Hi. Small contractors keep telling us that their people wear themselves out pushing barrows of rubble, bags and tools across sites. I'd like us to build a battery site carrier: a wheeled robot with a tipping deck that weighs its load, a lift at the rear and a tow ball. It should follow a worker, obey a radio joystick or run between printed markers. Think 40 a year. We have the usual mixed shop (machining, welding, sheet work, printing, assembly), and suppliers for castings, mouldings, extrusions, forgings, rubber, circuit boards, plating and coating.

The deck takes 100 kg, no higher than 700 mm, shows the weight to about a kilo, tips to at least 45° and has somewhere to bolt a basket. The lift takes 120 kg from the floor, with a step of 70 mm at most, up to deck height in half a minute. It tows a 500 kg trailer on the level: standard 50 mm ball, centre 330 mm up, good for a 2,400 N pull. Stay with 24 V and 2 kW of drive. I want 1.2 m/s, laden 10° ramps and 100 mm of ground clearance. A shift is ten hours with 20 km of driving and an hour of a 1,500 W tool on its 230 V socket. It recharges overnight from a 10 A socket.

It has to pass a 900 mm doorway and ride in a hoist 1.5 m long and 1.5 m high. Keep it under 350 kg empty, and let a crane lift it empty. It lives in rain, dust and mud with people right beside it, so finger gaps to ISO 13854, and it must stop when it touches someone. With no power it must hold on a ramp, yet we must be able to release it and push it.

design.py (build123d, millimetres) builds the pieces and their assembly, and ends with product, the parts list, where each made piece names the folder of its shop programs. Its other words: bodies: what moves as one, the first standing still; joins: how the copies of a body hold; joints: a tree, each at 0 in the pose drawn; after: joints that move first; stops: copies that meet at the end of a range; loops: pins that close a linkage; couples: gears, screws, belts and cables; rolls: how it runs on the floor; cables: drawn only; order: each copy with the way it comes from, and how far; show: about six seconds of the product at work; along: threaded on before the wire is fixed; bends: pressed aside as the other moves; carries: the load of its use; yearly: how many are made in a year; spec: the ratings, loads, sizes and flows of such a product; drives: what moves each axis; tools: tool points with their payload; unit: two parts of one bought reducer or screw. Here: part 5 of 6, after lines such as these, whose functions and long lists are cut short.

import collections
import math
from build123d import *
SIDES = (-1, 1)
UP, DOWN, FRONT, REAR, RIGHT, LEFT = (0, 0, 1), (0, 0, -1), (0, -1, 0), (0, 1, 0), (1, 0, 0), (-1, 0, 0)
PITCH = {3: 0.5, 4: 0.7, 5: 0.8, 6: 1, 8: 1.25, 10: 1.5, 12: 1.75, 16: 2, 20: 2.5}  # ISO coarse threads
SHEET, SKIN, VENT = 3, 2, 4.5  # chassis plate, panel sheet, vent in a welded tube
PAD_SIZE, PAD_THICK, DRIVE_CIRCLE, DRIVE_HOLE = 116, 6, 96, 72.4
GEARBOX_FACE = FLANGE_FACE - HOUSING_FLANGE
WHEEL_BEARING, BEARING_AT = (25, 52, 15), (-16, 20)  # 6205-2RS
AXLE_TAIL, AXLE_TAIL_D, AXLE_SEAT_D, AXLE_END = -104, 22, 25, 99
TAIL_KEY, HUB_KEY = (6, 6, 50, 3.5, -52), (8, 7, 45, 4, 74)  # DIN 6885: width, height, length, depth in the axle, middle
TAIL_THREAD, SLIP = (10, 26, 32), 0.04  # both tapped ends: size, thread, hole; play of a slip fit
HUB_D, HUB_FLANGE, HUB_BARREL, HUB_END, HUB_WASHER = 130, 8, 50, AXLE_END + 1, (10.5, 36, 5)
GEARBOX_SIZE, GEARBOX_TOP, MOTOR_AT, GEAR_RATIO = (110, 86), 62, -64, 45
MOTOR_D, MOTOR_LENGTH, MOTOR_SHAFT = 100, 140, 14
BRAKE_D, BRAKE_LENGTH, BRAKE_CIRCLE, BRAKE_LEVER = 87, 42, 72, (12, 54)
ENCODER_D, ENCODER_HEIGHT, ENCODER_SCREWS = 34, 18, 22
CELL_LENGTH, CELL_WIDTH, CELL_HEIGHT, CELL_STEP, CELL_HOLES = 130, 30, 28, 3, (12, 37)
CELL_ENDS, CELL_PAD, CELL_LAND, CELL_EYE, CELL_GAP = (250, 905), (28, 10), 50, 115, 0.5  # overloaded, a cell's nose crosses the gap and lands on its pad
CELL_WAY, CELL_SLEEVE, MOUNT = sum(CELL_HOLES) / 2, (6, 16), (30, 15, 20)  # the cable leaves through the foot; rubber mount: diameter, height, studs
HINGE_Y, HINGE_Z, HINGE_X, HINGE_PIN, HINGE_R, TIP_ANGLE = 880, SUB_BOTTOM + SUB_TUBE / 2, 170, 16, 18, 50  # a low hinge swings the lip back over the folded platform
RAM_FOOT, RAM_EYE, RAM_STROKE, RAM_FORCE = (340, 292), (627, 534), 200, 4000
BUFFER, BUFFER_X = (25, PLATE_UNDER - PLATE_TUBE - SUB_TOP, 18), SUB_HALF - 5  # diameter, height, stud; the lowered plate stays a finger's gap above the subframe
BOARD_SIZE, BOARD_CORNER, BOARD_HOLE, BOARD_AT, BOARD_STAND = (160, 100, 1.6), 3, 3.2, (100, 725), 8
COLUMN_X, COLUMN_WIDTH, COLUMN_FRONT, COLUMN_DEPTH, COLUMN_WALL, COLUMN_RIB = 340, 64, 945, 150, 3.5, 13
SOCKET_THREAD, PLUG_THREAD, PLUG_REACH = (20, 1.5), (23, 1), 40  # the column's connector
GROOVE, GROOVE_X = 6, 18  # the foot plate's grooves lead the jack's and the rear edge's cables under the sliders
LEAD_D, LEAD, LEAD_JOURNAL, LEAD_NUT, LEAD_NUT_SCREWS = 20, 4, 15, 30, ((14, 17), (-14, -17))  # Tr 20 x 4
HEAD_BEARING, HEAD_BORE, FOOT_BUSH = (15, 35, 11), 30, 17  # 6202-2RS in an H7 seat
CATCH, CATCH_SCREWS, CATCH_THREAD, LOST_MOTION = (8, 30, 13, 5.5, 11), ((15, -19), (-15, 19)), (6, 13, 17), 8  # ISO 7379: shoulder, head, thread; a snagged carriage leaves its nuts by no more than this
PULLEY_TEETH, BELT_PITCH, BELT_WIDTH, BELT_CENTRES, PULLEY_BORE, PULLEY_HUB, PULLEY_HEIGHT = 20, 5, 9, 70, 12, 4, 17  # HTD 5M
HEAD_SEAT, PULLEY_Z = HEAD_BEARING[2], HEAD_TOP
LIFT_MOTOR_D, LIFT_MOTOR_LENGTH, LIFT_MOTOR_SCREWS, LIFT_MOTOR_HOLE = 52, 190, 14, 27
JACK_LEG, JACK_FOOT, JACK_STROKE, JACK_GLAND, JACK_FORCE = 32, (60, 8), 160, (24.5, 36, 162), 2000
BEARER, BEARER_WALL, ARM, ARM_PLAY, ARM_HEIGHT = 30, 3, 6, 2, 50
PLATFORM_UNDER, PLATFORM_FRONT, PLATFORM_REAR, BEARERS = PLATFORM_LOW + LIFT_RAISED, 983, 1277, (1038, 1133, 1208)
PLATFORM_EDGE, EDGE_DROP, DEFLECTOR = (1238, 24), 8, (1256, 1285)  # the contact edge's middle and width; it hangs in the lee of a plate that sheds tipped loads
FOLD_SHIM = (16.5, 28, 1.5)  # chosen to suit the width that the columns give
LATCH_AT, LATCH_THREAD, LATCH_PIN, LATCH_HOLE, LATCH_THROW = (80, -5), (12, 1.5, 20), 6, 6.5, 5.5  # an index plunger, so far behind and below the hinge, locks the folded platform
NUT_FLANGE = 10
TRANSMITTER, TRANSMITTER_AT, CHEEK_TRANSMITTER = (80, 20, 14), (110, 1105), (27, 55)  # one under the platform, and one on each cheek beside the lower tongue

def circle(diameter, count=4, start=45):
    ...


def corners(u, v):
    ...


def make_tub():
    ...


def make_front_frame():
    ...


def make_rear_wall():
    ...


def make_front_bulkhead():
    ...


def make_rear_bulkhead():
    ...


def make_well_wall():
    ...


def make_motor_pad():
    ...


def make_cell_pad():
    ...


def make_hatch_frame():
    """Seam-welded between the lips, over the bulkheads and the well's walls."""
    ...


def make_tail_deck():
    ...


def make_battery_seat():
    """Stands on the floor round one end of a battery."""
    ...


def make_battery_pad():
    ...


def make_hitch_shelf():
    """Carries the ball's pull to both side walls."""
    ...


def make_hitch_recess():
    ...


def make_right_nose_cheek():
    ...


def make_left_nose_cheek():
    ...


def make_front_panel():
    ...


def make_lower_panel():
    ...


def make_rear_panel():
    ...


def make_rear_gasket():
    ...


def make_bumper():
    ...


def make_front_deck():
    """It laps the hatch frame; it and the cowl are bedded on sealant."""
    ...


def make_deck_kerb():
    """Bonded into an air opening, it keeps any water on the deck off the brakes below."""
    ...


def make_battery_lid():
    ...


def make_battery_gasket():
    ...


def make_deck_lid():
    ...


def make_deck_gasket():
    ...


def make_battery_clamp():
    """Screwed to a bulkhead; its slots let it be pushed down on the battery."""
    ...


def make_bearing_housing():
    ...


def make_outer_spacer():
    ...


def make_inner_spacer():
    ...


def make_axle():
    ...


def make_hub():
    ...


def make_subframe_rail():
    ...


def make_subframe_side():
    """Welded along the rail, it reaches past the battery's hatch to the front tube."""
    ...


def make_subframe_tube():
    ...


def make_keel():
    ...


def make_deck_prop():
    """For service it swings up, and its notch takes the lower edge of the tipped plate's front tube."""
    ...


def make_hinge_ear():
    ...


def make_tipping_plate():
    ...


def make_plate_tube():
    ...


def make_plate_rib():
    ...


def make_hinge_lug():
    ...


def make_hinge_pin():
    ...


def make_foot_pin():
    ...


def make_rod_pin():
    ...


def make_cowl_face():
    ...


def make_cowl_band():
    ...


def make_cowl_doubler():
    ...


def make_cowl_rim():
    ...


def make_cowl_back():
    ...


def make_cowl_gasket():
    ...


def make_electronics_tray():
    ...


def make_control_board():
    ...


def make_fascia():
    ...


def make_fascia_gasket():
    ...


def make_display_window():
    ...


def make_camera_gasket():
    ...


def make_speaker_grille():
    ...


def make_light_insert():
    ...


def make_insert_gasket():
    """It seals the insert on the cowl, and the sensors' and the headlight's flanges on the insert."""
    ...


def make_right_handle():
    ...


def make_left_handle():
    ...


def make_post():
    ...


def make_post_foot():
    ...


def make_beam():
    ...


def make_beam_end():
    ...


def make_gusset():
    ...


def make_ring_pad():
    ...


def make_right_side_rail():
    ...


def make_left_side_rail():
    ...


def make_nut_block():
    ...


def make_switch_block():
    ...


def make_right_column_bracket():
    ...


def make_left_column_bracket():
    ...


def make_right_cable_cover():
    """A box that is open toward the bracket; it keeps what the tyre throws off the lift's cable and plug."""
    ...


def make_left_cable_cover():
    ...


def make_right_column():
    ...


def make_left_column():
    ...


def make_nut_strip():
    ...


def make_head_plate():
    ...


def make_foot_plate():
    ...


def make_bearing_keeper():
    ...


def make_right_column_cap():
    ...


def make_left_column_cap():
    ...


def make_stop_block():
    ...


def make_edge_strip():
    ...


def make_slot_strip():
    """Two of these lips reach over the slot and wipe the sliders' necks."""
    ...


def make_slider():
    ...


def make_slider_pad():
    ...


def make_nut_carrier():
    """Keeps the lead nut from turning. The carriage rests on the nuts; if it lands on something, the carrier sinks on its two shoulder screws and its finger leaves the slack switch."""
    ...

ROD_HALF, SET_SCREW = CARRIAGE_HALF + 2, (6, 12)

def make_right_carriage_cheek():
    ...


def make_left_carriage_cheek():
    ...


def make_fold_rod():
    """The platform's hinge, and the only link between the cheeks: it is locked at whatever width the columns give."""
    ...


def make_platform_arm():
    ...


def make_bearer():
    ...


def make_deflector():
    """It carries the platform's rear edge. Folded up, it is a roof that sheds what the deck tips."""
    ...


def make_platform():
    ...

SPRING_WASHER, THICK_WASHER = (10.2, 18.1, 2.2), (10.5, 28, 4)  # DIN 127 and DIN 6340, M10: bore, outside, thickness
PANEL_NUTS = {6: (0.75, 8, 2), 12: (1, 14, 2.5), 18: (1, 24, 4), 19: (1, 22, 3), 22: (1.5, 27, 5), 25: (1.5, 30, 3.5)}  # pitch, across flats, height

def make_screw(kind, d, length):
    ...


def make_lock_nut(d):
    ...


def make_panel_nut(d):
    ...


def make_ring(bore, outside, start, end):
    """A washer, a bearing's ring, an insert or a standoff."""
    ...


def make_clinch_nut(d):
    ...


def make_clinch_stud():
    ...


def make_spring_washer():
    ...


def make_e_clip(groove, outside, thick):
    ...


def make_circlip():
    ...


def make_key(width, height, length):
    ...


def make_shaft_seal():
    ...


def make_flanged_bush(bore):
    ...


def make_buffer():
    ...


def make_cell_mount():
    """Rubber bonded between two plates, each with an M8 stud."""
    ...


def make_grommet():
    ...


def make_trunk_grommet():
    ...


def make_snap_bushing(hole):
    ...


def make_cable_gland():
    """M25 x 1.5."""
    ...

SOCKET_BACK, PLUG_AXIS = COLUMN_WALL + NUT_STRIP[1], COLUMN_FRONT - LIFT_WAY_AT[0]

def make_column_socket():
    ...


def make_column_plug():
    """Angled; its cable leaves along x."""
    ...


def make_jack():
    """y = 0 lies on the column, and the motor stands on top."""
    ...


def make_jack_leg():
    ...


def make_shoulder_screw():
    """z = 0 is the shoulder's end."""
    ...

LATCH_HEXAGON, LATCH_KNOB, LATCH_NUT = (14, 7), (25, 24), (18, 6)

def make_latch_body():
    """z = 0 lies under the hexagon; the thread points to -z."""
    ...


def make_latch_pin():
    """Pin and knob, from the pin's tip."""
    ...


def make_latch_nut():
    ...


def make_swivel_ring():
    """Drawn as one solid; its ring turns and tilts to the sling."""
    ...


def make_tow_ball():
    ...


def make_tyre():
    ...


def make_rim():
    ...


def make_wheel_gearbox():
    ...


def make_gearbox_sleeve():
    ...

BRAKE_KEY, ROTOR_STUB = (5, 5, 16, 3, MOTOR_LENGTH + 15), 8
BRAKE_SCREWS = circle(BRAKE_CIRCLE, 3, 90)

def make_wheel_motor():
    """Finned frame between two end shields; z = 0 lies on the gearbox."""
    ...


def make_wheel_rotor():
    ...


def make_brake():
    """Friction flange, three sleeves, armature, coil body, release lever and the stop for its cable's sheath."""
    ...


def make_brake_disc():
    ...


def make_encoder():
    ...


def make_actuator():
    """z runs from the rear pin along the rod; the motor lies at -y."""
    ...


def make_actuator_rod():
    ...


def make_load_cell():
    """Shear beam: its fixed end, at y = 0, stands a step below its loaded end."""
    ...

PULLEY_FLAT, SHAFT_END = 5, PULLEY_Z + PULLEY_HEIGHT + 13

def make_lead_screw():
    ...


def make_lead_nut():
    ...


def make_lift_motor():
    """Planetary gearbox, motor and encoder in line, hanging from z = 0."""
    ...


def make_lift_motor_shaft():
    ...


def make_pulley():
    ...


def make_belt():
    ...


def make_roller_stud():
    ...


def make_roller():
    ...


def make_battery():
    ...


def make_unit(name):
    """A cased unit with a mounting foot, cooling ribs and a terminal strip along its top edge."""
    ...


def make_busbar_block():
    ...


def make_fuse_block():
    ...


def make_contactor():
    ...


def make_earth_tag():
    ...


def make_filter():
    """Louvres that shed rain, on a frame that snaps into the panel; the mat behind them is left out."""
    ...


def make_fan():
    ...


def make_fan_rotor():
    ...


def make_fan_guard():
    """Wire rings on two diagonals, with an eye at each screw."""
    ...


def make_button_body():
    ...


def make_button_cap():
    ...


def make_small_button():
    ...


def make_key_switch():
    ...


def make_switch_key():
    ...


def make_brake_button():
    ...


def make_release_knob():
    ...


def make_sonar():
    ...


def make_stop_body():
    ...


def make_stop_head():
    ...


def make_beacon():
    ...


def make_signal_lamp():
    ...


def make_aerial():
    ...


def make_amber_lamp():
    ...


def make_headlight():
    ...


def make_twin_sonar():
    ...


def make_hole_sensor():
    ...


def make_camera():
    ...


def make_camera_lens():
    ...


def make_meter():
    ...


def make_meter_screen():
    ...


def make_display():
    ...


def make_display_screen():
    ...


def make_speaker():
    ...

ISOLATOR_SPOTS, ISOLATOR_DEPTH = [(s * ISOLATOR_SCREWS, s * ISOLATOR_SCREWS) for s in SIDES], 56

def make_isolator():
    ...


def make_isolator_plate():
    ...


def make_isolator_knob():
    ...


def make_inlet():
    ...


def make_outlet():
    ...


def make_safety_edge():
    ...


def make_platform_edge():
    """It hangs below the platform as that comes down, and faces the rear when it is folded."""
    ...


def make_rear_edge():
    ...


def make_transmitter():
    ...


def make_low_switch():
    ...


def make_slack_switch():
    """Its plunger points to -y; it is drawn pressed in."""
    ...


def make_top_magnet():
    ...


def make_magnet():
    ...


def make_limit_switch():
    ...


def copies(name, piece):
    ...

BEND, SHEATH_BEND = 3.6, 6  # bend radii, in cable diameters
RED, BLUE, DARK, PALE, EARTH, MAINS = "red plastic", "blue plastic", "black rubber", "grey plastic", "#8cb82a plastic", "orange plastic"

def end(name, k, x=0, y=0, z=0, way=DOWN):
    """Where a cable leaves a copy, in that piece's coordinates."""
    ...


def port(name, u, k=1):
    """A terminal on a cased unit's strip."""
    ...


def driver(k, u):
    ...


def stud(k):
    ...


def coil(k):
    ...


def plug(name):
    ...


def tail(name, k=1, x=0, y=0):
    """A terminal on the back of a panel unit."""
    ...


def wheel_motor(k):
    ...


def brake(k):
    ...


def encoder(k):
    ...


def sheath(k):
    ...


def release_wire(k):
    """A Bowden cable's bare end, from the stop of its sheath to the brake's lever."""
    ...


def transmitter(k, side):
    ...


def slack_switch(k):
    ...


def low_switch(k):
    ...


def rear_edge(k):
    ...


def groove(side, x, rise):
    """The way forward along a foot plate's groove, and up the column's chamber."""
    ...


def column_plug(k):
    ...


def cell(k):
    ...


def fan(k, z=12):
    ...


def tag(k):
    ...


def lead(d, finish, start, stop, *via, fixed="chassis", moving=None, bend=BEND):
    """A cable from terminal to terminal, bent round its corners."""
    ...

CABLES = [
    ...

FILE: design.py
    lead(4, RED, tail("Isolator", 1, -14, -14), port("Converter", 26), (-128, 77, 230), (-100, 85, 350), (-72, 100, 430), (-66, 106, 520)),
    lead(4, DARK, stud(0), port("Converter", 18), (-36, 106, 458), (-58, 103, 479)),
    lead(3, RED, tail("Isolator", 1, -7, -20), tail("Brake button", 1, -2), (-70, 96, 160), (110, 90, 170)),
    lead(3, RED, tail("Brake button", 1, 2), driver(1, 28), (60, 74, 277)),
    lead(3, RED, tail("Brake button", 1, 0, 3), driver(3, -28), (67, 41, 270), (-45, 106, 395), (-52, 136, 415), (-62, 680, 420), (-58, 689, 413)),
    lead(7, RED, stud(8), driver(1, 43), (-3, 126, 371)),
    lead(7, DARK, stud(4), driver(1, 35), (10, 106, 387)),
    lead(7, RED, stud(9), driver(3, -43), (28, 115, 388), (56, 149, 430), (56, 658, 427), (23, 712, 413)),
    lead(7, DARK, stud(1), driver(3, -35), (55, 122, 442), (55, 673, 442), (11, 727, 436)),
    lead(6, RED, stud(10), driver(4, -43), (138, 113, 439), (64, 173, 438), (64, 668, 440), (104, 696, 427)),
    lead(6, DARK, stud(2), driver(4, -36), (78, 132, 459), (64, 181, 456), (64, 661, 449), (86, 694, 436)),
    lead(8, RED, stud(11), port("Inverter", -40), (79, 111, 399), (63, 145, 414), (54, 705, 416), (48, 718, 390)),
    lead(8, DARK, stud(3), port("Inverter", -60), (70, 119, 419), (63, 171, 423), (63, 704, 421)),
    lead(4, RED, driver(4, 44), driver(2, -20), (30, 705, 340)),
    lead(4, DARK, driver(4, 39), driver(2, -26), (36, 705, 340)),
    lead(5, MAINS, tail("Mains inlet", 1, -7, -2), port("Charger", 80), (75, 60, 280)),
    lead(5, BLUE, tail("Mains inlet", 1, 7, -2), port("Charger", 92), (90, 60, 280)),
    lead(3, EARTH, tail("Mains inlet", 1, 0, 2), tag(1), (97, 40, 161)),
    lead(3, EARTH, port("Charger", 68), tag(2), (72, 75, 270), (88, 45, 170)),
    lead(3, EARTH, tag(6), tag(3), (150, 35, 232), (100, 40, 225), (100, 14, 165)),
    lead(3, EARTH, port("Inverter", -130), tag(4), (165, 780, 235), (172, 782, 180)),
    lead(3, EARTH, tag(7), tag(5), (40, 897, 170), (175, 895, 170), (175, 820, 160)),
    lead(7, MAINS, port("Inverter", 130), tail("Mains outlet"), (-150, 780, 330), (-195, 810, 385)),
    lead(8, DARK, driver(1, -20), wheel_motor(1)),
    lead(8, DARK, driver(1, 21), wheel_motor(2), (10, 103, 379), (87, 104, 376)),
    lead(8, DARK, driver(3, 4), wheel_motor(3)),
    lead(8, DARK, driver(3, -20), wheel_motor(4), (40, 713, 376)),
    lead(4, DARK, driver(1, -44), brake(1)),
    lead(4, DARK, driver(1, 12), brake(2), (-5, 109, 434), (86, 104, 440)),
    lead(4, DARK, driver(3, 44), brake(3)),
    lead(4, DARK, driver(3, -10), brake(4), (-9, 704, 423), (50, 711, 435)),
    lead(4, PALE, driver(1, -38), encoder(1), (-156, 115, 447)),
    lead(4, PALE, driver(1, 5), encoder(2), (-50, 60, 425), (130, 60, 456)),
    lead(4, PALE, driver(3, 38), encoder(3), (-125, 705, 450)),
    lead(4, PALE, driver(3, -3), encoder(4), (-8, 732, 381)),
    *[release_wire(k) for k in range(1, 5)],
    lead(4, DARK, sheath(1), tail("Release knob", 1, 4), (-140, 170, 410), (-90, 140, 425), (-62, 165, 455), (-62, 700, 455), (-170, 800, 455), bend=SHEATH_BEND),
    lead(4, DARK, sheath(2), tail("Release knob", 2, -4), (129, 52, 438), (67, 101, 443), (56, 165, 451), (62, 688, 459), bend=SHEATH_BEND),
    lead(4, DARK, sheath(3), tail("Release knob", 1, -4), bend=SHEATH_BEND),
    lead(4, DARK, sheath(4), tail("Release knob", 2, 4), (130, 650, 451), (130, 770, 445), bend=SHEATH_BEND),
    lead(3, MAINS, tail("Release knob", 2, 0, 5), tail("Release knob", 1, 0, 5), (140, 795, 462), (-140, 795, 462)),
    lead(3, MAINS, tail("Release knob", 1, 0, -5), port("Safety relay", -20), (-160, 804, 448), (-59, 694, 439), (-53, 150, 435), (-77, 126, 455), (-82, 129, 507), (-111, 141, 598)),
    lead(3, MAINS, driver(4, 12), port("Safety relay", -25), (0, 679, 432), (-52, 669, 445), (-57, 167, 445), (-66, 114, 460), (-78, 127, 522)),
    lead(6, DARK, driver(2, 0), end("Actuator", 1, 0, -50, 16), (0, 695, 318), (-1, 621, 294), (-3, 452, 273), (-3, 329, 273), moving="ram"),
    lead(10, DARK, driver(4, 28), column_plug(1), (4, 725, 392), (-105, 739, 383), (-200, 782, 398), (-197, 890, 392)),
    lead(10, DARK, driver(4, -25), column_plug(2), (135, 770, 392), (190, 890, 392)),
    lead(6, DARK, tail("Column socket", 1, 0, 5), end("Lift motor", 1, 0, 0, -LIFT_MOTOR_LENGTH)),
    lead(6, DARK, tail("Column socket", 2, 0, 5), end("Lift motor", 2, 0, 0, -LIFT_MOTOR_LENGTH)),
    *[lead(3, PALE, low_switch(k), tail("Column socket", k, 0, -7), (s * COLUMN_X, 985, 250)) for k, s in enumerate(SIDES, 1)],
    *[lead(5, DARK, end("Jack", k, *JACK_GLAND), tail("Column socket", k), *groove(s, GROOVE_X, 320)) for k, s in enumerate(SIDES, 1)],
    *[lead(3, MAINS, rear_edge(k), tail("Column socket", k, -5, 5), *groove(s, -GROOVE_X, 385)) for k, s in enumerate(SIDES, 1)],
    lead(3, PALE, tail("Column socket", 1, 5, -4), tail("Limit switch", 1), (-326, 992, 430)),
    lead(3, PALE, tail("Column socket", 2, -5, -4), tail("Limit switch", 2), (351, 982, 414)),
    lead(3, PALE, tail("Column socket", 1, 7, 1), tail("Sonar", 9), (-317, 962, 480), (-317, 960, 1000), (-317, 954, 1100), (-317, 954, 1286), (-311, 1000, 1286)),
    lead(3, PALE, tail("Column socket", 2, -7, 1), tail("Sonar", 10), (317, 962, 480), (317, 960, 1000), (317, 954, 1100), (317, 954, 1286), (311, 1000, 1286)),
    lead(3, PALE, tail("Column socket", 1, -7, 1), tail("Small button", 1), (-354, 964, 442), (-344, 958, 806)),
    lead(3, PALE, tail("Column socket", 2, 7, 1), tail("Small button", 2), (345, 968, 810), (345, 880, 810)),
    lead(3, PALE, tail("Column socket", 1, -5, -4), tail("Key switch", 1), (-335, 1000, 437), (-335, 957, 805)),
    lead(3, PALE, tail("Column socket", 2, 5, -4), tail("Key switch", 2), (350, 975, 430), (340, 968, 805), (340, 880, 805)),
    lead(3, PALE, plug("drivers"), driver(1, -4), (65, 99, 469)),
    lead(3, PALE, driver(1, -12), driver(3, 12), (-79, 143, 416), (-64, 154, 416), (-62, 677, 412), (-83, 695, 406)),
    lead(3, PALE, driver(3, 30), driver(4, 0), (-95, 700, 408), (70, 700, 405)),
    lead(3, PALE, driver(3, 20), driver(2, 30)),
    lead(3, PALE, plug("inertial"), port("Inertial unit", 0), (-21, 132, 570), (-55, 120, 502), (-61, 130, 462), (-54, 660, 458)),
    lead(3, PALE, cell(1), plug("cell 1"), (-218, 212, 434), (-125, 196, 432), (-98, 163, 428), (-84, 135, 446), (-35, 109, 504)),
    lead(3, PALE, cell(2), plug("cell 2"), (219, 219, 437), (124, 208, 418), (91, 175, 432), (78, 127, 475), (122, 103, 621)),
    lead(3, PALE, cell(3), plug("cell 3"), (244, 614, 451), (218, 212, 425), (88, 207, 435), (91, 150, 451), (83, 121, 466), (72, 125, 523), (120, 104, 638)),
    lead(3, PALE, cell(4), plug("cell 4"), (-246, 700, 454), (-245, 620, 454), (-228, 300, 440), (-226, 210, 420), (-98, 208, 432), (-94, 160, 436), (-68, 122, 445), (-68, 122, 535), (112, 125, 640)),
    lead(4, DARK, plug("lamps"), tail("Amber lamp", 2, 2), (63, 96, 454)),
    lead(4, DARK, tail("Amber lamp", 2, -2), tail("Amber lamp", 1, 2), (140, 12, 250), (-140, 12, 250)),
    lead(4, DARK, tail("Amber lamp", 1, -2), tail("Amber lamp", 3, -2), (-137, 82, 309), (-61, 164, 432), (-65, 661, 448), (-106, 774, 417)),
    lead(4, DARK, tail("Amber lamp", 3, 2), tail("Amber lamp", 4, -2), (-140, 795, 300), (140, 795, 300)),
    lead(4, DARK, plug("rear fans"), fan(1, 8), (36, 107, 648), (-53, 111, 499), (-58, 106, 452), (-57, 223, 426), (-67, 709, 416), (-65, 749, 342)),
    lead(4, DARK, fan(1, 16), fan(2)),
    lead(3, PALE, plug("body sonars"), tail("Sonar", 3, 3), (81, 115, 458), (84, 118, 438), (86, 130, 427), (118, 203, 427), (225, 210, 411), (225, 332, 456)),
    lead(3, PALE, tail("Sonar", 3, -3), tail("Sonar", 4, 3), (227, 441, 402)),
    lead(3, PALE, tail("Sonar", 4, -3), tail("Sonar", 6, 3), (240, 600, 450), (241, 690, 450), (235, 780, 450), (205, 830, 370)),
    lead(3, PALE, tail("Sonar", 6, -3), tail("Sonar", 5, 3), (140, 800, 325), (-140, 800, 325)),
    lead(3, PALE, tail("Sonar", 5, -3), tail("Sonar", 2, 3), (-215, 830, 370), (-235, 780, 450), (-241, 690, 450), (-240, 600, 450)),
    lead(3, PALE, tail("Sonar", 2, -3), tail("Sonar", 1, 3)),
    lead(3, PALE, plug("cowl sonars"), tail("Sonar", 8, 0, 3), (215, 95, 680)),
    lead(3, PALE, tail("Sonar", 8, 0, -3), tail("Twin sonar", 2, 6), (228, 40, 595)),
    lead(3, PALE, tail("Twin sonar", 2, -6), tail("Twin sonar", 4, 6)),
    lead(3, PALE, tail("Twin sonar", 4, -6), tail("Twin sonar", 3, 6), (60, 45, 510), (-60, 45, 510)),
    lead(3, PALE, tail("Twin sonar", 3, -6), tail("Twin sonar", 1, 6)),
    lead(3, PALE, tail("Twin sonar", 1, -6), tail("Sonar", 7), (-228, 40, 595)),

    lead(4, DARK, port("Converter", -24), plug("supply"), (30, 105, 653)),
    lead(3, DARK, port("Converter", 10), port("Safety relay", -14), (-100, 136, 645)),
    lead(3, DARK, port("Converter", 4), tail("Battery meter"), (-50, 100, 650), (-55, 35, 650), (-40, 35, 900)),
    lead(4, DARK, port("Converter", -4), port("Computer", -40), (-53, 142, 731)),
    lead(3, DARK, port("Converter", -14), port("Receiver", 16)),
    lead(3, PALE, port("Receiver", 0), port("Computer", -25), (100, 136, 680), (-60, 138, 800)),
    lead(3, DARK, port("Receiver", -16), tail("Aerial"), (195, 110, 700), (150, 100, 830), (0, 80, 860)),
    lead(3, PALE, plug("computer"), port("Computer", -10), (-66, 146, 781)),
    lead(4, DARK, port("Computer", 20), tail("Camera", 1, -60), (-129, 143, 818), (-82, 29, 860)),
    lead(3, MAINS, port("Safety relay", 14), tail("Emergency stop", 1), (-200, 136, 679), (-197, 93, 839)),
    lead(3, MAINS, port("Safety relay", 8), tail("Emergency stop", 2), (-195, 138, 690), (-190, 100, 825), (150, 85, 845)),
    lead(3, MAINS, port("Safety relay", -7), port("Charger", -90), (-99, 128, 575), (-73, 111, 513), (-89, 79, 410)),
    lead(3, MAINS, port("Charger", -70), coil(1)),
    lead(3, MAINS, port("Safety relay", -10.5), coil(2), (-119, 136, 610), (-24, 102, 397)),
    lead(3, MAINS, port("Safety relay", -3.5), driver(1, -30), (-124, 142, 613), (-96, 121, 525), (-84, 114, 456)),
    lead(3, MAINS, port("Receiver", 8), port("Safety relay", 4), (100, 136, 655), (-100, 142, 660)),
    lead(3, DARK, end("Platform edge", 1, 0, PLATFORM_EDGE[1] / 2, BEARER / 2, REAR), transmitter(1, -1), (0, TRANSMITTER_AT[1], PLATFORM_UNDER + BEARER / 2), fixed="platform"),
    lead(3, DARK, end("Latch", 1, LATCH_HEXAGON[0] / 2 + 1, 0, LATCH_HEXAGON[1] / 2, RIGHT), transmitter(1, 1), fixed="platform"),
    *[lead(3, DARK, slack_switch(k), transmitter(k + 1, -1), fixed="carriage") for k in (1, 2)],
    lead(3, MAINS, port("Safety relay", 0), tail("Safety edge"), (-119, 141, 593), (-78, 117, 505), (-37, 83, 440), (-15, 5, 413), (0, -44, 391)),
    lead(3, PALE, plug("buttons"), tail("Push button", 8, 3), (150, 85, 825), (115, 20, 835)),
    lead(3, PALE, tail("Push button", 8, -3), tail("Push button", 6, 3)),
    lead(3, PALE, tail("Push button", 6, -3), tail("Push button", 4, 3)),
    lead(3, PALE, tail("Push button", 4, -3), tail("Push button", 2, 3)),
    lead(3, PALE, tail("Push button", 2, -3), tail("Push button", 1, 3)),
    lead(3, PALE, tail("Push button", 1, -3), tail("Push button", 3, 3)),
    lead(3, PALE, tail("Push button", 3, -3), tail("Push button", 5, 3)),
    lead(3, PALE, tail("Push button", 5, -3), tail("Push button", 7, 3)),
    lead(3, PALE, tail("Push button", 7, -3), tail("Small button", 3), (-105, -10, 800)),
    lead(3, PALE, plug("display"), tail("Weight display", 1, 0, 10), (120, 85, 830), (40, 30, 900)),
    lead(3, PALE, plug("hole sensors"), tail("Hole sensor", 3, 6), (91, 77, 806), (78, -8, 787)),
    lead(3, PALE, tail("Hole sensor", 3, -6), tail("Hole sensor", 2, 6), (15, -13, 687)),
    lead(3, PALE, tail("Hole sensor", 2, -6), tail("Hole sensor", 1, 6), (-18, -17, 694)),
    lead(4, DARK, plug("speaker"), tail("Speaker", 1, 12), (88, 85, 812), (60, 35, 812)),
    lead(4, DARK, plug("beacon"), tail("Beacon"), (20, 108, 856)),
    lead(4, DARK, plug("signal"), tail("Signal lamp"), (69, 82, 906)),
    lead(4, DARK, plug("headlight"), tail("Headlight"), (41, 86, 808), (34, 54, 806)),
    lead(4, DARK, plug("cowl fans"), fan(4, 8), (60, 120, 800)),
    lead(4, DARK, fan(4, 16), fan(3)),
]


if __name__ == "__main__":
    assembly = Compound(children=[
        *copies("Tub", make_tub()),  # Tub
        *copies("Front bulkhead", make_front_bulkhead()),  # Front bulkhead
        *copies("Rear bulkhead", make_rear_bulkhead()),  # Rear bulkhead
        *copies("Well wall", make_well_wall()),  # Well wall
        *copies("Motor pad", make_motor_pad()),  # Motor pad
        *copies("Battery seat", make_battery_seat()),  # Battery seat
        *copies("Hitch shelf", make_hitch_shelf()),  # Hitch shelf
        *copies("Hitch recess", make_hitch_recess()),  # Hitch recess
        *copies("Hatch frame", make_hatch_frame()),  # Hatch frame
        *copies("Tail deck", make_tail_deck()),  # Tail deck
        *copies("Rear wall", make_rear_wall()),  # Rear wall
        *copies("Front frame", make_front_frame()),  # Front frame
        *copies("Left nose cheek", make_left_nose_cheek()),  # Left nose cheek
        *copies("Right nose cheek", make_right_nose_cheek()),  # Right nose cheek
        *copies("Cell pad", make_cell_pad()),  # Cell pad
        *copies("Bearing housing", make_bearing_housing()),  # Bearing housing
        *copies("Outer spacer", make_outer_spacer()),  # Outer spacer
        *copies("Inner spacer", make_inner_spacer()),  # Inner spacer
        *copies("Axle", make_axle()),  # Axle
        *copies("Hub", make_hub()),  # Hub
        *copies("Left column bracket", make_left_column_bracket()),  # Left column bracket
        *copies("Left side rail", make_left_side_rail()),  # Left side rail
        *copies("Nut block", make_nut_block()),  # Nut block
        *copies("Switch block", make_switch_block()),  # Switch block
        *copies("Right column bracket", make_right_column_bracket()),  # Right column bracket
        *copies("Right side rail", make_right_side_rail()),  # Right side rail
        *copies("Battery clamp", make_battery_clamp()),  # Battery clamp
        *copies("Battery pad", make_battery_pad()),  # Battery pad
        *copies("Lower panel", make_lower_panel()),  # Lower panel
        *copies("Front panel", make_front_panel()),  # Front panel
        *copies("Bumper", make_bumper()),  # Bumper
        *copies("Rear panel", make_rear_panel()),  # Rear panel
        *copies("Rear gasket", make_rear_gasket()),  # Rear gasket
        *copies("Electronics tray", make_electronics_tray()),  # Electronics tray
        *copies("Control board", make_control_board()),  # Control board
        *copies("Front deck", make_front_deck()),  # Front deck
        *copies("Deck kerb", make_deck_kerb()),  # Deck kerb
        *copies("Cowl band", make_cowl_band()),  # Cowl band
        *copies("Cowl face", make_cowl_face()),  # Cowl face
        *copies("Cowl rim", make_cowl_rim()),  # Cowl rim
        *copies("Cowl doubler", make_cowl_doubler()),  # Cowl doubler
        *copies("Left handle", make_left_handle()),  # Left handle
        *copies("Right handle", make_right_handle()),  # Right handle
        *copies("Fascia", make_fascia()),  # Fascia
        *copies("Fascia gasket", make_fascia_gasket()),  # Fascia gasket
        *copies("Camera gasket", make_camera_gasket()),  # Camera gasket
        *copies("Display window", make_display_window()),  # Display window
        *copies("Speaker grille", make_speaker_grille()),  # Speaker grille
        *copies("Light insert", make_light_insert()),  # Light insert
        *copies("Insert gasket", make_insert_gasket()),  # Insert gasket
        *copies("Cowl back", make_cowl_back()),  # Cowl back
        *copies("Cowl gasket", make_cowl_gasket()),  # Cowl gasket
        *copies("Battery lid", make_battery_lid()),  # Battery lid
        *copies("Battery gasket", make_battery_gasket()),  # Battery gasket
        *copies("Deck gasket", make_deck_gasket()),  # Deck gasket
        *copies("Deck lid", make_deck_lid()),  # Deck lid
        *copies("Beam", make_beam()),  # Beam
        *copies("Ring pad", make_ring_pad()),  # Ring pad
        *copies("Post", make_post()),  # Post
        *copies("Post foot", make_post_foot()),  # Post foot
        *copies("Gusset", make_gusset()),  # Gusset
        *copies("Beam end", make_beam_end()),  # Beam end
        *copies("Subframe tube", make_subframe_tube()),  # Subframe tube
        *copies("Keel", make_keel()),  # Keel
        *copies("Deck prop", make_deck_prop()),  # Deck prop
        *copies("Subframe rail", make_subframe_rail()),  # Subframe rail
        *copies("Subframe side", make_subframe_side()),  # Subframe side
        *copies("Hinge ear", make_hinge_ear()),  # Hinge ear
        *copies("Foot pin", make_foot_pin()),  # Foot pin
        *copies("Tipping plate", make_tipping_plate()),  # Tipping plate
        *copies("Plate tube", make_plate_tube()),  # Plate tube
        *copies("Hinge lug", make_hinge_lug()),  # Hinge lug
        *copies("Plate rib", make_plate_rib()),  # Plate rib
        *copies("Hinge pin", make_hinge_pin()),  # Hinge pin
        *copies("Rod pin", make_rod_pin()),  # Rod pin
        *copies("Left column", make_left_column()),  # Left column
        *copies("Foot plate", make_foot_plate()),  # Foot plate
        *copies("Nut strip", make_nut_strip()),  # Nut strip
        *copies("Slider", make_slider()),  # Slider
        *copies("Slider pad", make_slider_pad()),  # Slider pad
        *copies("Head plate", make_head_plate()),  # Head plate
        *copies("Stop block", make_stop_block()),  # Stop block
        *copies("Edge strip", make_edge_strip()),  # Edge strip
        *copies("Slot strip", make_slot_strip()),  # Slot strip
        *copies("Nut carrier", make_nut_carrier()),  # Nut carrier
        *copies("Bearing keeper", make_bearing_keeper()),  # Bearing keeper
        *copies("Left column cap", make_left_column_cap()),  # Left column cap
        *copies("Right column cap", make_right_column_cap()),  # Right column cap
        *copies("Left cable cover", make_left_cable_cover()),  # Left cable cover
        *copies("Right cable cover", make_right_cable_cover()),  # Right cable cover
        *copies("Right column", make_right_column()),  # Right column
        *copies("Left carriage cheek", make_left_carriage_cheek()),  # Left carriage cheek
        *copies("Right carriage cheek", make_right_carriage_cheek()),  # Right carriage cheek
        *copies("Fold rod", make_fold_rod()),  # Fold rod
        *copies("Platform arm", make_platform_arm()),  # Platform arm
        *copies("Bearer", make_bearer()),  # Bearer
        *copies("Deflector", make_deflector()),  # Deflector
        *copies("Platform", make_platform()),  # Platform
        *copies("Clinch stud", make_clinch_stud()),  # Clinch stud
        *copies("Wheel bearing outer ring", make_ring(34.2, WHEEL_BEARING[1], 0, WHEEL_BEARING[2])),  # Wheel bearing outer ring
        *copies("Wheel bearing inner ring", make_ring(WHEEL_BEARING[0], 33.6, 0, WHEEL_BEARING[2])),  # Wheel bearing inner ring
        *copies("Circlip", make_circlip()),  # Circlip
        *copies("Shaft seal", make_shaft_seal()),  # Shaft seal
        *copies("Gearbox key", make_key(*TAIL_KEY[:3])),  # Gearbox key
        *copies("Wheel gearbox", make_wheel_gearbox()),  # Wheel gearbox
        *copies("Gearbox sleeve", make_gearbox_sleeve()),  # Gearbox sleeve
        *copies("Wheel motor", make_wheel_motor()),  # Wheel motor
        *copies("Wheel rotor", make_wheel_rotor()),  # Wheel rotor
        *copies("Spring washer", make_spring_washer()),  # Spring washer
        *copies("Brake key", make_key(*BRAKE_KEY[:3])),  # Brake key
        *copies("Brake", make_brake()),  # Brake
        *copies("Brake disc", make_brake_disc()),  # Brake disc
        *copies("Encoder", make_encoder()),  # Encoder
        *copies("Encoder hub", make_ring(ROTOR_STUB + SLIP, 22, 2, 11)),  # Encoder hub
        *copies("Hub key", make_key(*HUB_KEY[:3])),  # Hub key
        *copies("Swivel ring", make_swivel_ring()),  # Swivel ring
        *copies("Roller stud", make_roller_stud()),  # Roller stud
        *copies("Roller", make_roller()),  # Roller
        *copies("Small button", make_small_button()),  # Small button
        *copies("Key switch", make_key_switch()),  # Key switch
        *copies("Switch key", make_switch_key()),  # Switch key
        *copies("Earth tag", make_earth_tag()),  # Earth tag
        *copies("Charger", make_unit("Charger")),  # Charger
        *copies("Motor driver", make_unit("Motor driver")),  # Motor driver
        *copies("Busbar block", make_busbar_block()),  # Busbar block
        *copies("Fuse block", make_fuse_block()),  # Fuse block
        *copies("Inertial unit", make_unit("Inertial unit")),  # Inertial unit
        *copies("Contactor", make_contactor()),  # Contactor
        *copies("Inverter", make_unit("Inverter")),  # Inverter
        *copies("Cable gland", make_cable_gland()),  # Cable gland
        *copies("Sonar", make_sonar()),  # Sonar
        *copies("Grommet", make_grommet()),  # Grommet
        *copies("Trunk grommet", make_trunk_grommet()),  # Trunk grommet
        *copies("Battery", make_battery()),  # Battery
        *copies("Amber lamp", make_amber_lamp()),  # Amber lamp
        *copies("Isolator", make_isolator()),  # Isolator
        *copies("Isolator plate", make_isolator_plate()),  # Isolator plate
        *copies("Isolator knob", make_isolator_knob()),  # Isolator knob
        *copies("Mains inlet", make_inlet()),  # Mains inlet
        *copies("Brake button", make_brake_button()),  # Brake button
        *copies("Release knob", make_release_knob()),  # Release knob
        *copies("Safety edge", make_safety_edge()),  # Safety edge
        *copies("Mains outlet", make_outlet()),  # Mains outlet
        *copies("Fan", make_fan()),  # Fan
        *copies("Fan rotor", make_fan_rotor()),  # Fan rotor
        *copies("Fan guard", make_fan_guard()),  # Fan guard
        *copies("Fan filter", make_filter()),  # Fan filter
        *copies("Air filter", make_filter()),  # Air filter
        *copies("Tow ball", make_tow_ball()),  # Tow ball
        *copies("Standoff", make_ring(3, 4.2, 0, BOARD_STAND)),  # Standoff
        *copies("Computer", make_unit("Computer")),  # Computer
        *copies("Safety relay", make_unit("Safety relay")),  # Safety relay
        *copies("Converter", make_unit("Converter")),  # Converter
        *copies("Receiver", make_unit("Receiver")),  # Receiver
        *copies("Insert", make_ring(8, 9, -12, 0)),  # Insert
        *copies("Emergency stop", make_stop_body()),  # Emergency stop
        *copies("Stop head", make_stop_head()),  # Stop head
        *copies("Beacon", make_beacon()),  # Beacon
        *copies("Signal lamp", make_signal_lamp()),  # Signal lamp
        *copies("Aerial", make_aerial()),  # Aerial
        *copies("Push button", make_button_body()),  # Push button
        *copies("Button cap", make_button_cap()),  # Button cap
        *copies("Battery meter", make_meter()),  # Battery meter
        *copies("Meter screen", make_meter_screen()),  # Meter screen
        *copies("Weight display", make_display()),  # Weight display
        *copies("Display screen", make_display_screen()),  # Display screen
        *copies("Camera", make_camera()),  # Camera
        *copies("Camera lens", make_camera_lens()),  # Camera lens
        *copies("Hole sensor", make_hole_sensor()),  # Hole sensor
        *copies("Speaker", make_speaker()),  # Speaker
        *copies("Twin sonar", make_twin_sonar()),  # Twin sonar
        *copies("Headlight", make_headlight()),  # Headlight
        *copies("Load cell", make_load_cell()),  # Load cell
        *copies("Cell mount", make_cell_mount()),  # Cell mount
        *copies("Buffer", make_buffer()),  # Buffer
        *copies("Actuator", make_actuator()),  # Actuator
        *copies("Actuator rod", make_actuator_rod()),  # Actuator rod
        *copies("Hinge bush", make_flanged_bush(HINGE_PIN)),  # Hinge bush
        *copies("Foot bush", make_flanged_bush(LEAD_JOURNAL)),  # Foot bush
        *copies("Lead screw", make_lead_screw()),  # Lead screw
        *copies("Lead nut", make_lead_nut()),  # Lead nut
        *copies("Lift motor", make_lift_motor()),  # Lift motor
        *copies("Lift motor shaft", make_lift_motor_shaft()),  # Lift motor shaft
        *copies("Head bearing outer ring", make_ring(22, HEAD_BEARING[1], 0, HEAD_BEARING[2])),  # Head bearing outer ring
        *copies("Head bearing inner ring", make_ring(HEAD_BEARING[0], 21.4, 0, HEAD_BEARING[2])),  # Head bearing inner ring
        *copies("Pulley", make_pulley()),  # Pulley
        *copies("Belt", make_belt()),  # Belt
        *copies("Limit switch", make_limit_switch()),  # Limit switch
        *copies("Low switch", make_low_switch()),  # Low switch
        *copies("Magnet", make_magnet()),  # Magnet
        *copies("Top magnet", make_top_magnet()),  # Top magnet
        *copies("Slack switch", make_slack_switch()),  # Slack switch
        *copies("Shoulder screw", make_shoulder_screw()),  # Shoulder screw
        *copies("Column socket", make_column_socket()),  # Column socket
        *copies("Column plug", make_column_plug()),  # Column plug
        *copies("Jack", make_jack()),  # Jack
        *copies("Jack leg", make_jack_leg()),  # Jack leg
        *copies("Rear edge", make_rear_edge()),  # Rear edge
        *copies("Latch", make_latch_body()),  # Latch
        *copies("Latch pin", make_latch_pin()),  # Latch pin
        *copies("Latch nut", make_latch_nut()),  # Latch nut
        *copies("Platform edge", make_platform_edge()),  # Platform edge
        *copies("Transmitter", make_transmitter()),  # Transmitter
        *copies("Rim", make_rim()),  # Rim
        *copies("Tyre", make_tyre()),  # Tyre
        *copies("Bolt M6x12", make_screw("Bolt", 6, 12)),  # Bolt M6x12
        *copies("Bolt M10x25", make_screw("Bolt", 10, 25)),  # Bolt M10x25
        *copies("Button screw M4x8", make_screw("Button screw", 4, 8)),  # Button screw M4x8
        *copies("Button screw M4x12", make_screw("Button screw", 4, 12)),  # Button screw M4x12
        *copies("Button screw M4x16", make_screw("Button screw", 4, 16)),  # Button screw M4x16
        *copies("Button screw M4x40", make_screw("Button screw", 4, 40)),  # Button screw M4x40
        *copies("Button screw M5x10", make_screw("Button screw", 5, 10)),  # Button screw M5x10
        *copies("Button screw M5x12", make_screw("Button screw", 5, 12)),  # Button screw M5x12
        *copies("Button screw M5x16", make_screw("Button screw", 5, 16)),  # Button screw M5x16
        *copies("Button screw M5x20", make_screw("Button screw", 5, 20)),  # Button screw M5x20
        *copies("Button screw M5x25", make_screw("Button screw", 5, 25)),  # Button screw M5x25
        *copies("Button screw M6x16", make_screw("Button screw", 6, 16)),  # Button screw M6x16
        *copies("Button screw M8x20", make_screw("Button screw", 8, 20)),  # Button screw M8x20
        *copies("Cap screw M3x6", make_screw("Cap screw", 3, 6)),  # Cap screw M3x6
        *copies("Cap screw M3x8", make_screw("Cap screw", 3, 8)),  # Cap screw M3x8
        *copies("Cap screw M3x10", make_screw("Cap screw", 3, 10)),  # Cap screw M3x10
        *copies("Cap screw M3x16", make_screw("Cap screw", 3, 16)),  # Cap screw M3x16
        *copies("Cap screw M3x35", make_screw("Cap screw", 3, 35)),  # Cap screw M3x35
        *copies("Cap screw M4x16", make_screw("Cap screw", 4, 16)),  # Cap screw M4x16
        *copies("Cap screw M4x20", make_screw("Cap screw", 4, 20)),  # Cap screw M4x20
        *copies("Cap screw M4x50", make_screw("Cap screw", 4, 50)),  # Cap screw M4x50
        *copies("Cap screw M5x10", make_screw("Cap screw", 5, 10)),  # Cap screw M5x10
        *copies("Cap screw M5x12", make_screw("Cap screw", 5, 12)),  # Cap screw M5x12
        *copies("Cap screw M5x16", make_screw("Cap screw", 5, 16)),  # Cap screw M5x16
        *copies("Cap screw M5x20", make_screw("Cap screw", 5, 20)),  # Cap screw M5x20
        *copies("Cap screw M6x20", make_screw("Cap screw", 6, 20)),  # Cap screw M6x20
        *copies("Cap screw M8x12", make_screw("Cap screw", 8, 12)),  # Cap screw M8x12
        *copies("Cap screw M8x16", make_screw("Cap screw", 8, 16)),  # Cap screw M8x16
        *copies("Cap screw M8x20", make_screw("Cap screw", 8, 20)),  # Cap screw M8x20
        *copies("Cap screw M8x35", make_screw("Cap screw", 8, 35)),  # Cap screw M8x35
        *copies("Clinch nut M3", make_clinch_nut(3)),  # Clinch nut M3
        *copies("Clinch nut M4", make_clinch_nut(4)),  # Clinch nut M4
        *copies("Clinch nut M5", make_clinch_nut(5)),  # Clinch nut M5
        *copies("Clinch nut M6", make_clinch_nut(6)),  # Clinch nut M6
        *copies("Countersunk screw M3x8", make_screw("Countersunk screw", 3, 8)),  # Countersunk screw M3x8
        *copies("Countersunk screw M3x12", make_screw("Countersunk screw", 3, 12)),  # Countersunk screw M3x12
        *copies("Countersunk screw M5x20", make_screw("Countersunk screw", 5, 20)),  # Countersunk screw M5x20
        *copies("Countersunk screw M8x25", make_screw("Countersunk screw", 8, 25)),  # Countersunk screw M8x25
        *copies("Set screw M6x12", make_screw("Set screw", *SET_SCREW)),  # Set screw M6x12
        *copies("E-clip 9", make_e_clip(9, 18.5, 1.1)),  # E-clip 9
        *copies("E-clip 12", make_e_clip(12, 23, 1.3)),  # E-clip 12
        *copies("Lock nut M4", make_lock_nut(4)),  # Lock nut M4
        *copies("Lock nut M8", make_lock_nut(8)),  # Lock nut M8
        *copies("Lock nut M10", make_lock_nut(10)),  # Lock nut M10
        *copies("Lock nut M20", make_lock_nut(20)),  # Lock nut M20
        *copies("Panel nut M6", make_panel_nut(6)),  # Panel nut M6
        *copies("Panel nut M12", make_panel_nut(12)),  # Panel nut M12
        *copies("Panel nut M18", make_panel_nut(18)),  # Panel nut M18
        *copies("Panel nut M19", make_panel_nut(19)),  # Panel nut M19
        *copies("Panel nut M22", make_panel_nut(22)),  # Panel nut M22
        *copies("Panel nut M25", make_panel_nut(25)),  # Panel nut M25
        *copies("Snap bushing 8", make_snap_bushing(8)),  # Snap bushing 8
        *copies("Snap bushing 14", make_snap_bushing(14)),  # Snap bushing 14
        *copies("Snap bushing 25", make_snap_bushing(25)),  # Snap bushing 25
        *copies("Tapping screw 2.2x6.5", make_screw("Tapping screw", 2.2, 6.5)),  # Tapping screw 2.2x6.5
        *copies("Tapping screw 2.9x9.5", make_screw("Tapping screw", 2.9, 9.5)),  # Tapping screw 2.9x9.5
        *copies("Tapping screw 2.9x13", make_screw("Tapping screw", 2.9, 13)),  # Tapping screw 2.9x13
        *copies("Thick washer", make_ring(*THICK_WASHER[:2], 0, THICK_WASHER[2])),  # Thick washer
        *copies("Hub washer", make_ring(*HUB_WASHER[:2], 0, HUB_WASHER[2])),  # Hub washer
        *copies("Fold shim", make_ring(*FOLD_SHIM[:2], 0, FOLD_SHIM[2])),  # Fold shim
        *copies("Washer M20", make_ring(21, 37, 0, 3)),  # Washer M20
    ])

# ================================================================ product
STEEL, SHEET_ALLOY, BAR_ALLOY, EXTRUSION = "mild steel S235", "aluminium 5052-H32", "aluminium 6061-T6", "aluminium 6063-T6"
GREY, BLACK, BRIGHT = "#6f747c paint", "black paint", "aluminium"
MADE = {  # material and finish: pieces
    (STEEL, GREY): ["Tub", "Front frame", "Rear wall", "Front bulkhead", "Rear bulkhead", "Well wall", "Motor pad", "Cell pad", "Battery seat", "Hitch shelf", "Hitch recess", "Hatch frame", "Tail deck",
                    "Right nose cheek", "Left nose cheek", "Lower panel"],
    (STEEL, BLACK): ["Subframe rail", "Subframe side", "Subframe tube", "Keel", "Hinge ear", "Tipping plate", "Plate tube", "Plate rib", "Hinge lug", "Speaker grille", "Post", "Post foot", "Beam",
                     "Beam end", "Gusset", "Ring pad", "Platform arm", "Bearer", "Deflector"],
    (STEEL, "zinc steel"): ["Battery clamp", "Deck prop", "Outer spacer", "Inner spacer", "Nut block", "Nut strip", "Bearing keeper", "Stop block"],
    ("stainless steel 304", "stainless steel"): ["Fold rod"],
    ("steel C45", "zinc steel"): ["Hub", "Hinge pin", "Foot pin", "Rod pin"],
    ("alloy steel 42CrMo4", "bright steel"): ["Axle"],
    (SHEET_ALLOY, GREY): ["Cowl face", "Cowl band", "Cowl doubler", "Cowl rim", "Cowl back", "Rear panel"],
    (SHEET_ALLOY, BRIGHT): ["Front panel", "Bumper", "Front deck", "Battery lid", "Deck lid", "Electronics tray", "Switch block", "Platform", "Right column bracket", "Left column bracket",
                            "Right carriage cheek", "Left carriage cheek"],
    (BAR_ALLOY, BRIGHT): ["Bearing housing", "Head plate", "Foot plate", "Slider"],
    (EXTRUSION, BRIGHT): ["Right side rail", "Left side rail", "Right column", "Left column"],
    ("PA12", "#c4281c paint"): ["Fascia"],
    ("PA12", BLACK): ["Light insert"],
    ("PA12", "white plastic"): ["Nut carrier", "Deck kerb"],
    ("acrylic", "clear"): ["Display window"],
    ("PA12", "#c9cbcc paint"): ["Right handle", "Left handle", "Right column cap", "Left column cap", "Right cable cover", "Left cable cover"],
    ("rubber EPDM", "black rubber"): ["Edge strip", "Slot strip"],
    ("foam", "black rubber"): ["Battery pad", "Battery gasket", "Deck gasket", "Rear gasket", "Cowl gasket", "Fascia gasket", "Insert gasket", "Camera gasket"],
    ("acetal (POM)", "white plastic"): ["Slider pad"],
    ("FR4", "green"): ["Control board"],
}


def thread(d, start, end, male=False, pitch=None):
    return {"male": male, "d": d, "pitch": pitch or PITCH[d], "from": list(start), "to": list(end)}


def sockets(d, where, z, depth):
    return [thread(d, (x, y, z), (x, y, z - depth)) for x, y in where]


def bought(name, material, finish, grams, *threads, **more):
    return {"bought": name, "material": material, "finish": finish, "grams": grams, **({"threads": list(threads)} if threads else {}), **more}


def panel_unit(name, material, finish, grams, d):
    return bought(name, material, finish, grams, thread(d, (0, 0, 0), (0, 0, -14), True, PANEL_NUTS[d][0]))


GEARMOTOR = f"DC motor 24 V 500 W 3000 rpm with right-angle gearbox {GEAR_RATIO}:1, hollow shaft {AXLE_TAIL_D}"
BRAKE, ENCODER, WHEEL = "spring-applied holding brake 24 V 20 W, 4 N m, with release lever, stop for a Bowden cable and encoder seat", "magnetic shaft encoder 5 V, 1024 steps", "pneumatic wheel 400 x 100 on an 8 inch rim, four studs on 100"
ACTUATOR, LEAD_SCREW = f"self-locking linear actuator 24 V 120 W, {RAM_FORCE} N, 12 mm/s, stroke {RAM_STROKE}, with end switches", "trapezoidal lead screw Tr20x4 with machined ends and bronze flange nut"
LIFT_MOTOR, ROLLER, FAN = "DC motor 24 V 150 W with planetary gearbox 8:1 and encoder", "track roller 70 x 12 on an M8 stud", "snap-in filter fan 109 x 109, 24 V 4 W, 64 m3/h, IP54, with louvres, mat and finger guard"
BUTTON, STOP, KEY_SWITCH = "lit push button 19 mm, momentary, 24 V, IP67 with its O-ring", "emergency stop 22 mm, 27 mm head, twist release, 2 NC", "key switch 12 mm, 24 V 1 A"
METER, DISPLAY, CAMERA = "battery meter 24 V with lit display, IP65 with its flange seal", "blue LCD, 16 x 2 characters, 5 V, I2C", "stereo depth camera, 120 mm base, USB 5 V 2 W, IP66"
ISOLATOR, SHAFT_THREAD = "two-pole rotary battery isolator switch 48 V 300 A", thread(10, (0, 0, PULLEY_Z + PULLEY_HEIGHT - 1), (0, 0, SHAFT_END), True)
LEVELLING_JACK = f"self-locking linear actuator with a foot (levelling jack), 24 V 60 W, {JACK_FORCE} N, 10 mm/s, stroke {JACK_STROKE}, IP66, with driver, end switches, load switch and RS-485"
LATCH = "index plunger M12x1.5, pin 6, travel 6, no rest position, with a position switch"
PLASTIC, BLACK_PLASTIC, ZINC = "pa6", "black plastic", "zinc steel"
BOUGHT = {
    "Wheel gearbox": bought(GEARMOTOR, "cast aluminium, steel gears", "grey paint", 2600, *sockets(8, circle(DRIVE_CIRCLE), GEARBOX_FACE, 20)),
    "Gearbox sleeve": bought(GEARMOTOR, "steel", "steel", 1050),
    "Wheel motor": bought(GEARMOTOR, "aluminium, steel and magnets", BLACK, 2900, *sockets(4, BRAKE_SCREWS, MOTOR_LENGTH, 12)),
    "Wheel rotor": bought(GEARMOTOR, "steel and copper", "steel", 1800),
    "Brake": bought(BRAKE, "steel", ZINC, 1080, *sockets(3, corners(ENCODER_SCREWS, 0), BRAKE_LENGTH, 8)),
    "Brake disc": bought(BRAKE, "steel hub, disc with linings", "black", 80),
    "Encoder": bought(ENCODER, PLASTIC, BLACK_PLASTIC, 20),
    "Encoder hub": bought(ENCODER, "steel and magnet", "steel", 15),
    "Rim": bought(WHEEL, "steel", "#8d9094 paint", 1750),
    "Tyre": bought(WHEEL, "rubber", "black rubber", 1900),
    "Wheel bearing outer ring": {"bought": "BEARING 6205"},
    "Wheel bearing inner ring": {"bought": "BEARING 6205"},
    "Head bearing outer ring": {"bought": "BEARING 6202"},
    "Head bearing inner ring": {"bought": "BEARING 6202"},
    "Circlip": bought("bore circlip DIN 472 52 x 2, groove 55 x 2.15", "spring steel", "blackened spring steel", 9, flexible=True),
    "Shaft seal": bought("rotary shaft seal 32 x 52 x 7, type A, nbr", "rubber NBR", "black rubber", 14),
    "Gearbox key": bought("parallel key DIN6885 A 6 x 6 x 50, steel C45", "steel C45", "bright steel", 14),
    "Hub key": bought("parallel key DIN6885 A 8 x 7 x 45, steel C45", "steel C45", "bright steel", 19),
    "Brake key": bought("parallel key DIN6885 A 5 x 5 x 16, steel C45", "steel C45", "bright steel", 3),
    "Actuator": bought(ACTUATOR, "aluminium and steel", BRIGHT, 2100),
    "Actuator rod": bought(ACTUATOR, "stainless steel", "chrome", 650),
    "Load cell": bought("shear beam load cell 250 kg, 5 V, 350 ohm", "stainless steel", "stainless steel", 650, *sockets(8, [(0, CELL_EYE)], CELL_HEIGHT, CELL_HEIGHT - CELL_GAP)),
    "Cell mount": bought("rubber-metal mount 30 x 15, 70 Shore A, two studs M8 x 20", "rubber NR on steel", "black rubber", 45,
                         thread(8, (0, 0, 0), (0, 0, -MOUNT[2]), True), thread(8, (0, 0, MOUNT[1]), (0, 0, MOUNT[1] + MOUNT[2]), True)),
    "Buffer": bought("rubber buffer 25 x 30, stud M6 x 18", "rubber NR on steel", "black rubber", 28, thread(6, (0, 0, 0), (0, 0, -BUFFER[2]), True)),
    "Hinge bush": bought("flanged plain bush 16 x 18 x 12, flange 24, plastic", "filled pa6 with solid lubricant", "dark grey plastic", 1.2),
    "Foot bush": bought("flanged plain bush 15 x 17 x 12, flange 23, plastic", "filled pa6 with solid lubricant", "dark grey plastic", 1.2),
    "Lead screw": bought(LEAD_SCREW, "steel C45", "steel", 2300, SHAFT_THREAD),
    "Lead nut": bought(LEAD_SCREW, "bronze", "bronze", 200, *sockets(5, LEAD_NUT_SCREWS, 0, NUT_FLANGE)),
    "Lift motor": bought(LIFT_MOTOR, "steel", BLACK, 1650, *sockets(5, corners(LIFT_MOTOR_SCREWS, LIFT_MOTOR_SCREWS), 0, 12)),
    "Lift motor shaft": bought(LIFT_MOTOR, "steel", "steel", 90, SHAFT_THREAD),
    "Pulley": bought("toothed pulley HTD 5M, 20 teeth, 9 mm belt, bore 12 with a flat", "aluminium 6061", BRIGHT, 22),
    "Belt": bought("toothed belt HTD 5M, 9 wide, 240 long", "rubber", "black rubber", 8, flexible=True),
    "Roller stud": bought(ROLLER, "steel", "chrome", 30, thread(8, (0, 0, 0), (0, 0, -12), True)),
    "Roller": bought(ROLLER, "steel", "chrome", 330),
    "Jack": bought(LEVELLING_JACK, "aluminium and steel", BRIGHT, 1350),
    "Jack leg": bought(LEVELLING_JACK, "steel tube", ZINC, 700),
    "Shoulder screw": bought("shoulder screw 8 x 30, M6, ISO 7379, 12.9", "alloy steel 12.9", "blackened steel", 19, thread(CATCH_THREAD[0], (0, 0, -2.6), (0, 0, -CATCH[4]), True)),
    "Latch": bought(LATCH, "zinc steel", ZINC, 20, thread(LATCH_THREAD[0], (0, 0, -1), (0, 0, -LATCH_THREAD[2]), True, LATCH_THREAD[1])),
    "Latch pin": bought(LATCH, "steel pin, blackened, with a pa6 knob", "black", 16),
    "Latch nut": {"bought": "ISO4035 M12x1.5"},
    "Swivel ring": bought("swivel lifting ring M10 x 17, 300 kg in any direction", "forged steel", ZINC, 170, thread(10, (0, 0, -17), (0, 0, 0), True)),
    "Tow ball": bought("tow ball 50 mm, ISO 1103, M20 stud", "forged steel", "chrome", 900, thread(20, (0, 0, -42), (0, 0, 0), True)),
    "Grommet": bought("open cable grommet 50 x 42 for a 3 mm panel", "rubber", "black rubber", 9, flexible=True),
    "Trunk grommet": bought("oval cable grommet 62 x 24 for a 3 mm panel", "rubber", "black rubber", 6, flexible=True),
    "Battery": bought("lithium iron phosphate battery 24 V 150 Ah, 200 A, with protection board, thermistor, terminal fuse and two sunken handles", "cased cells", "dark grey plastic", 32000),
    "Charger": bought("battery charger 230 V to 24 V 1800 W with its own fan, mains fuse, thermal cut-out and drive interlock", "aluminium", BRIGHT, 4200),
    "Inverter": bought("sine inverter 24 V to 230 V 1500 W with its own fan and residual-current breaker", "aluminium", "blue paint", 4000),
    "Motor driver": bought("dual-channel motor driver 24 V 2 x 60 A with safe torque off, brake outputs, encoder inputs and RS-485", "aluminium", BLACK, 420),
    "Busbar block": bought("covered busbar block 24 V 400 A, eight minus and eight plus studs, with branch fuses", "copper and pa6", BLACK_PLASTIC, 750),
    "Fuse block": bought("covered fuse block 32 V with two battery studs, a MEGA fuse of 250 A and a MIDI fuse of 15 A", "copper and pa6", BLACK_PLASTIC, 380),
    "Contactor": bought("main contactor 24 V 300 A with mirror contact and switched precharge resistor", "copper and pa6", BLACK_PLASTIC, 430),

    "Inertial unit": bought("inertial sensor 5 V, 6 axes", "aluminium", "red paint", 35),
    "Computer": bought("embedded graphics computer 12 V 60 W, 32 GB, 4G and Wi-Fi", "aluminium", "dark grey paint", 1100),
    "Safety relay": bought("two-channel safety relay 24 V with three outputs, feedback loop and three safety-edge inputs", PLASTIC, "yellow plastic", 340),
    "Converter": bought("DC converter 24 V to 12 V 150 W", "aluminium", BRIGHT, 300),
    "Receiver": bought("radio receiver 12 V for the joystick and three safety transmitters", PLASTIC, BLACK_PLASTIC, 90),
    "Fan": bought(FAN, "pbt, glass-filled", BLACK_PLASTIC, 44),
    "Fan rotor": bought(FAN, "pbt, glass-filled", "dark grey plastic", 30),
    "Fan guard": bought(FAN, "steel", "chrome", 16),
    "Fan filter": bought(FAN, "abs", "dark grey plastic", 70),
    "Air filter": bought("snap-in outlet filter 109 x 109, IP54, with louvres and mat", "abs", "dark grey plastic", 70),
    "Push button": panel_unit(BUTTON, "stainless steel 304", "stainless steel", 22, 19),
    "Button cap": bought(BUTTON, "polycarbonate", "white plastic", 1),
    "Small button": panel_unit("push button 12 mm, momentary, 24 V 2 A", "stainless steel 304", "stainless steel", 9, 12),
    "Key switch": panel_unit(KEY_SWITCH, "zinc", "chrome", 14, 12),
    "Switch key": bought(KEY_SWITCH, "brass and plastic", BLACK_PLASTIC, 6),
    "Emergency stop": panel_unit(STOP, PLASTIC, "#f2c21a plastic", 40, 22),
    "Stop head": bought(STOP, PLASTIC, "#c4201a plastic", 8),
    "Brake button": panel_unit("lit push button 12 mm, momentary, 24 V 5 A, red", "polycarbonate", "#7a1c14 plastic", 8, 12),
    "Release knob": panel_unit("twist-lock pull knob 22 mm with sockets for two Bowden sheaths and a switch, 2 NC", "steel and pa6", "#f2c21a plastic", 90, 22),
    "Beacon": panel_unit("LED dome lamp 22 mm, 24 V 1 W, blue", "polycarbonate", "#23286e plastic", 25, 22),
    "Signal lamp": panel_unit("LED signal lamp 22 mm, 24 V 0.5 W, green", "polycarbonate", "#9fe8c8 plastic", 20, 22),
    "Aerial": panel_unit("whip aerial 2.4 GHz, bulkhead mount", "steel and plastic", BLACK_PLASTIC, 8, 6),
    "Sonar": panel_unit("ultrasonic sensor M18, 24 V, RS-485, 2 m", PLASTIC, BLACK_PLASTIC, 25, 18),
    "Twin sonar": bought("ultrasonic sensor with two transducers, 24 V, RS-485, 2 m, IP67", PLASTIC, "dark grey plastic", 18),
    "Hole sensor": bought("infrared time-of-flight distance sensor 5 V, 4 m, IP67 with its face seal", "polycarbonate", BLACK_PLASTIC, 8),
    "Limit switch": bought("magnetic field sensor 24 V, block type, with teach-in, set to 2.1 mT", PLASTIC, BLACK_PLASTIC, 140),
    "Low switch": bought("magnetic sensor 24 V for an 8 mm groove, 15 mT, IP67", PLASTIC, BLACK_PLASTIC, 4),
    "Slack switch": bought("sealed plunger microswitch, IP67, with lead", PLASTIC, BLACK_PLASTIC, 8),
    "Top magnet": bought("block magnet 30 x 12 x 10, N42, magnetised through the 10", "neodymium", "nickel", 27),
    "Magnet": {"bought": "MAGNET 10x5"},
    "Amber lamp": bought("LED marker lamp 24 V 1.5 W, amber", "polycarbonate", "#ffa23c plastic", 22),
    "Headlight": bought("LED headlight 24 V 10 W, IP67", "aluminium and glass", "white plastic", 210),
    "Camera": bought(CAMERA, "aluminium", BLACK, 166),
    "Camera lens": bought(CAMERA, "glass", "#6a6d72 plastic", 1),
    "Battery meter": bought(METER, PLASTIC, BLACK_PLASTIC, 35),
    "Meter screen": bought(METER, "glass", "#62d2c8 plastic", 2),
    "Weight display": bought(DISPLAY, "glass-filled epoxy board", "black", 18),
    "Display screen": bought(DISPLAY, "glass", "#9aa6ff plastic", 15),
    "Speaker": bought("waterproof loudspeaker 8 ohm 5 W, 88 mm, IP65 with its flange seal", "steel and polypropylene", "black", 150),
    "Isolator": bought(ISOLATOR, "copper and pa6", BLACK_PLASTIC, 380, *sockets(4, ISOLATOR_SPOTS, -SKIN, 12)),
    "Isolator plate": bought(ISOLATOR, PLASTIC, "#f0b429 plastic", 25),
    "Isolator knob": bought(ISOLATOR, PLASTIC, "#b8170f plastic", 30),
    "Mains inlet": bought("IEC appliance inlet C14, 10 A, screwed, 6.3 mm tabs", PLASTIC, BLACK_PLASTIC, 10),
    "Mains outlet": bought("panel socket outlet CEE 7/3, 230 V 16 A, IP54, with lid", PLASTIC, "blue plastic", 70),
    "Safety edge": bought("contact safety edge 24 V, 780 long, self-adhesive", "rubber EPDM", "black rubber", 300),
    "Platform edge": bought("contact safety edge 24 x 38, 472 long, self-adhesive", "rubber EPDM", "black rubber", 254),
    "Rear edge": bought("contact safety edge 24 V, 40 x 45, 300 long, switches after 5 mm, overtravel 25 mm, self-adhesive", "rubber EPDM", "black rubber", 240),
    "Transmitter": bought("radio transmitter for two safety contacts, with its 3 V cell, IP67, self-adhesive", PLASTIC, BLACK_PLASTIC, 30),
    "Column socket": bought("hybrid panel socket M23, IP67, 2 x 20 A and 15 signal pins, thread M20 x 1.5", "brass", "nickel", 45,
                            thread(SOCKET_THREAD[0], (0, 0, 0), (0, 0, -SOCKET_BACK), True, SOCKET_THREAD[1]), thread(PLUG_THREAD[0], (0, 0, 8), (0, 0, 18), True, PLUG_THREAD[1])),
    "Column plug": bought("keyed angled hybrid plug M23, IP67, 2 x 20 A and 15 signal pins", "zinc and brass", "nickel", 130, thread(PLUG_THREAD[0], (0, 0, 10), (0, 0, 18), pitch=PLUG_THREAD[1])),
    "Earth tag": bought("crimp ring tag for M4, 1.5 mm2", "copper", "tin", 1),
    "Cable gland": bought("brass cable gland M25 x 1.5, IP68, for a 10 mm cable", "brass", "nickel", 73, thread(25, (0, 0, 0), (0, 0, -8), True, PANEL_NUTS[25][0])),
    "Spring washer": bought("spring lock washer M10, DIN 127 B, 10.2 x 18.1 x 2.2", "spring steel", ZINC, 2.6),
    "Thick washer": bought("hardened washer DIN6340 M10, 28 x 4", "steel C45", ZINC, 17),
    "Hub washer": bought("shaft end washer 10.5 x 36 x 5", "steel C45", ZINC, 37),
    "Fold shim": bought("nylon shim washer 16.5 x 28 x 1.5", PLASTIC, "white plastic", 0.7),
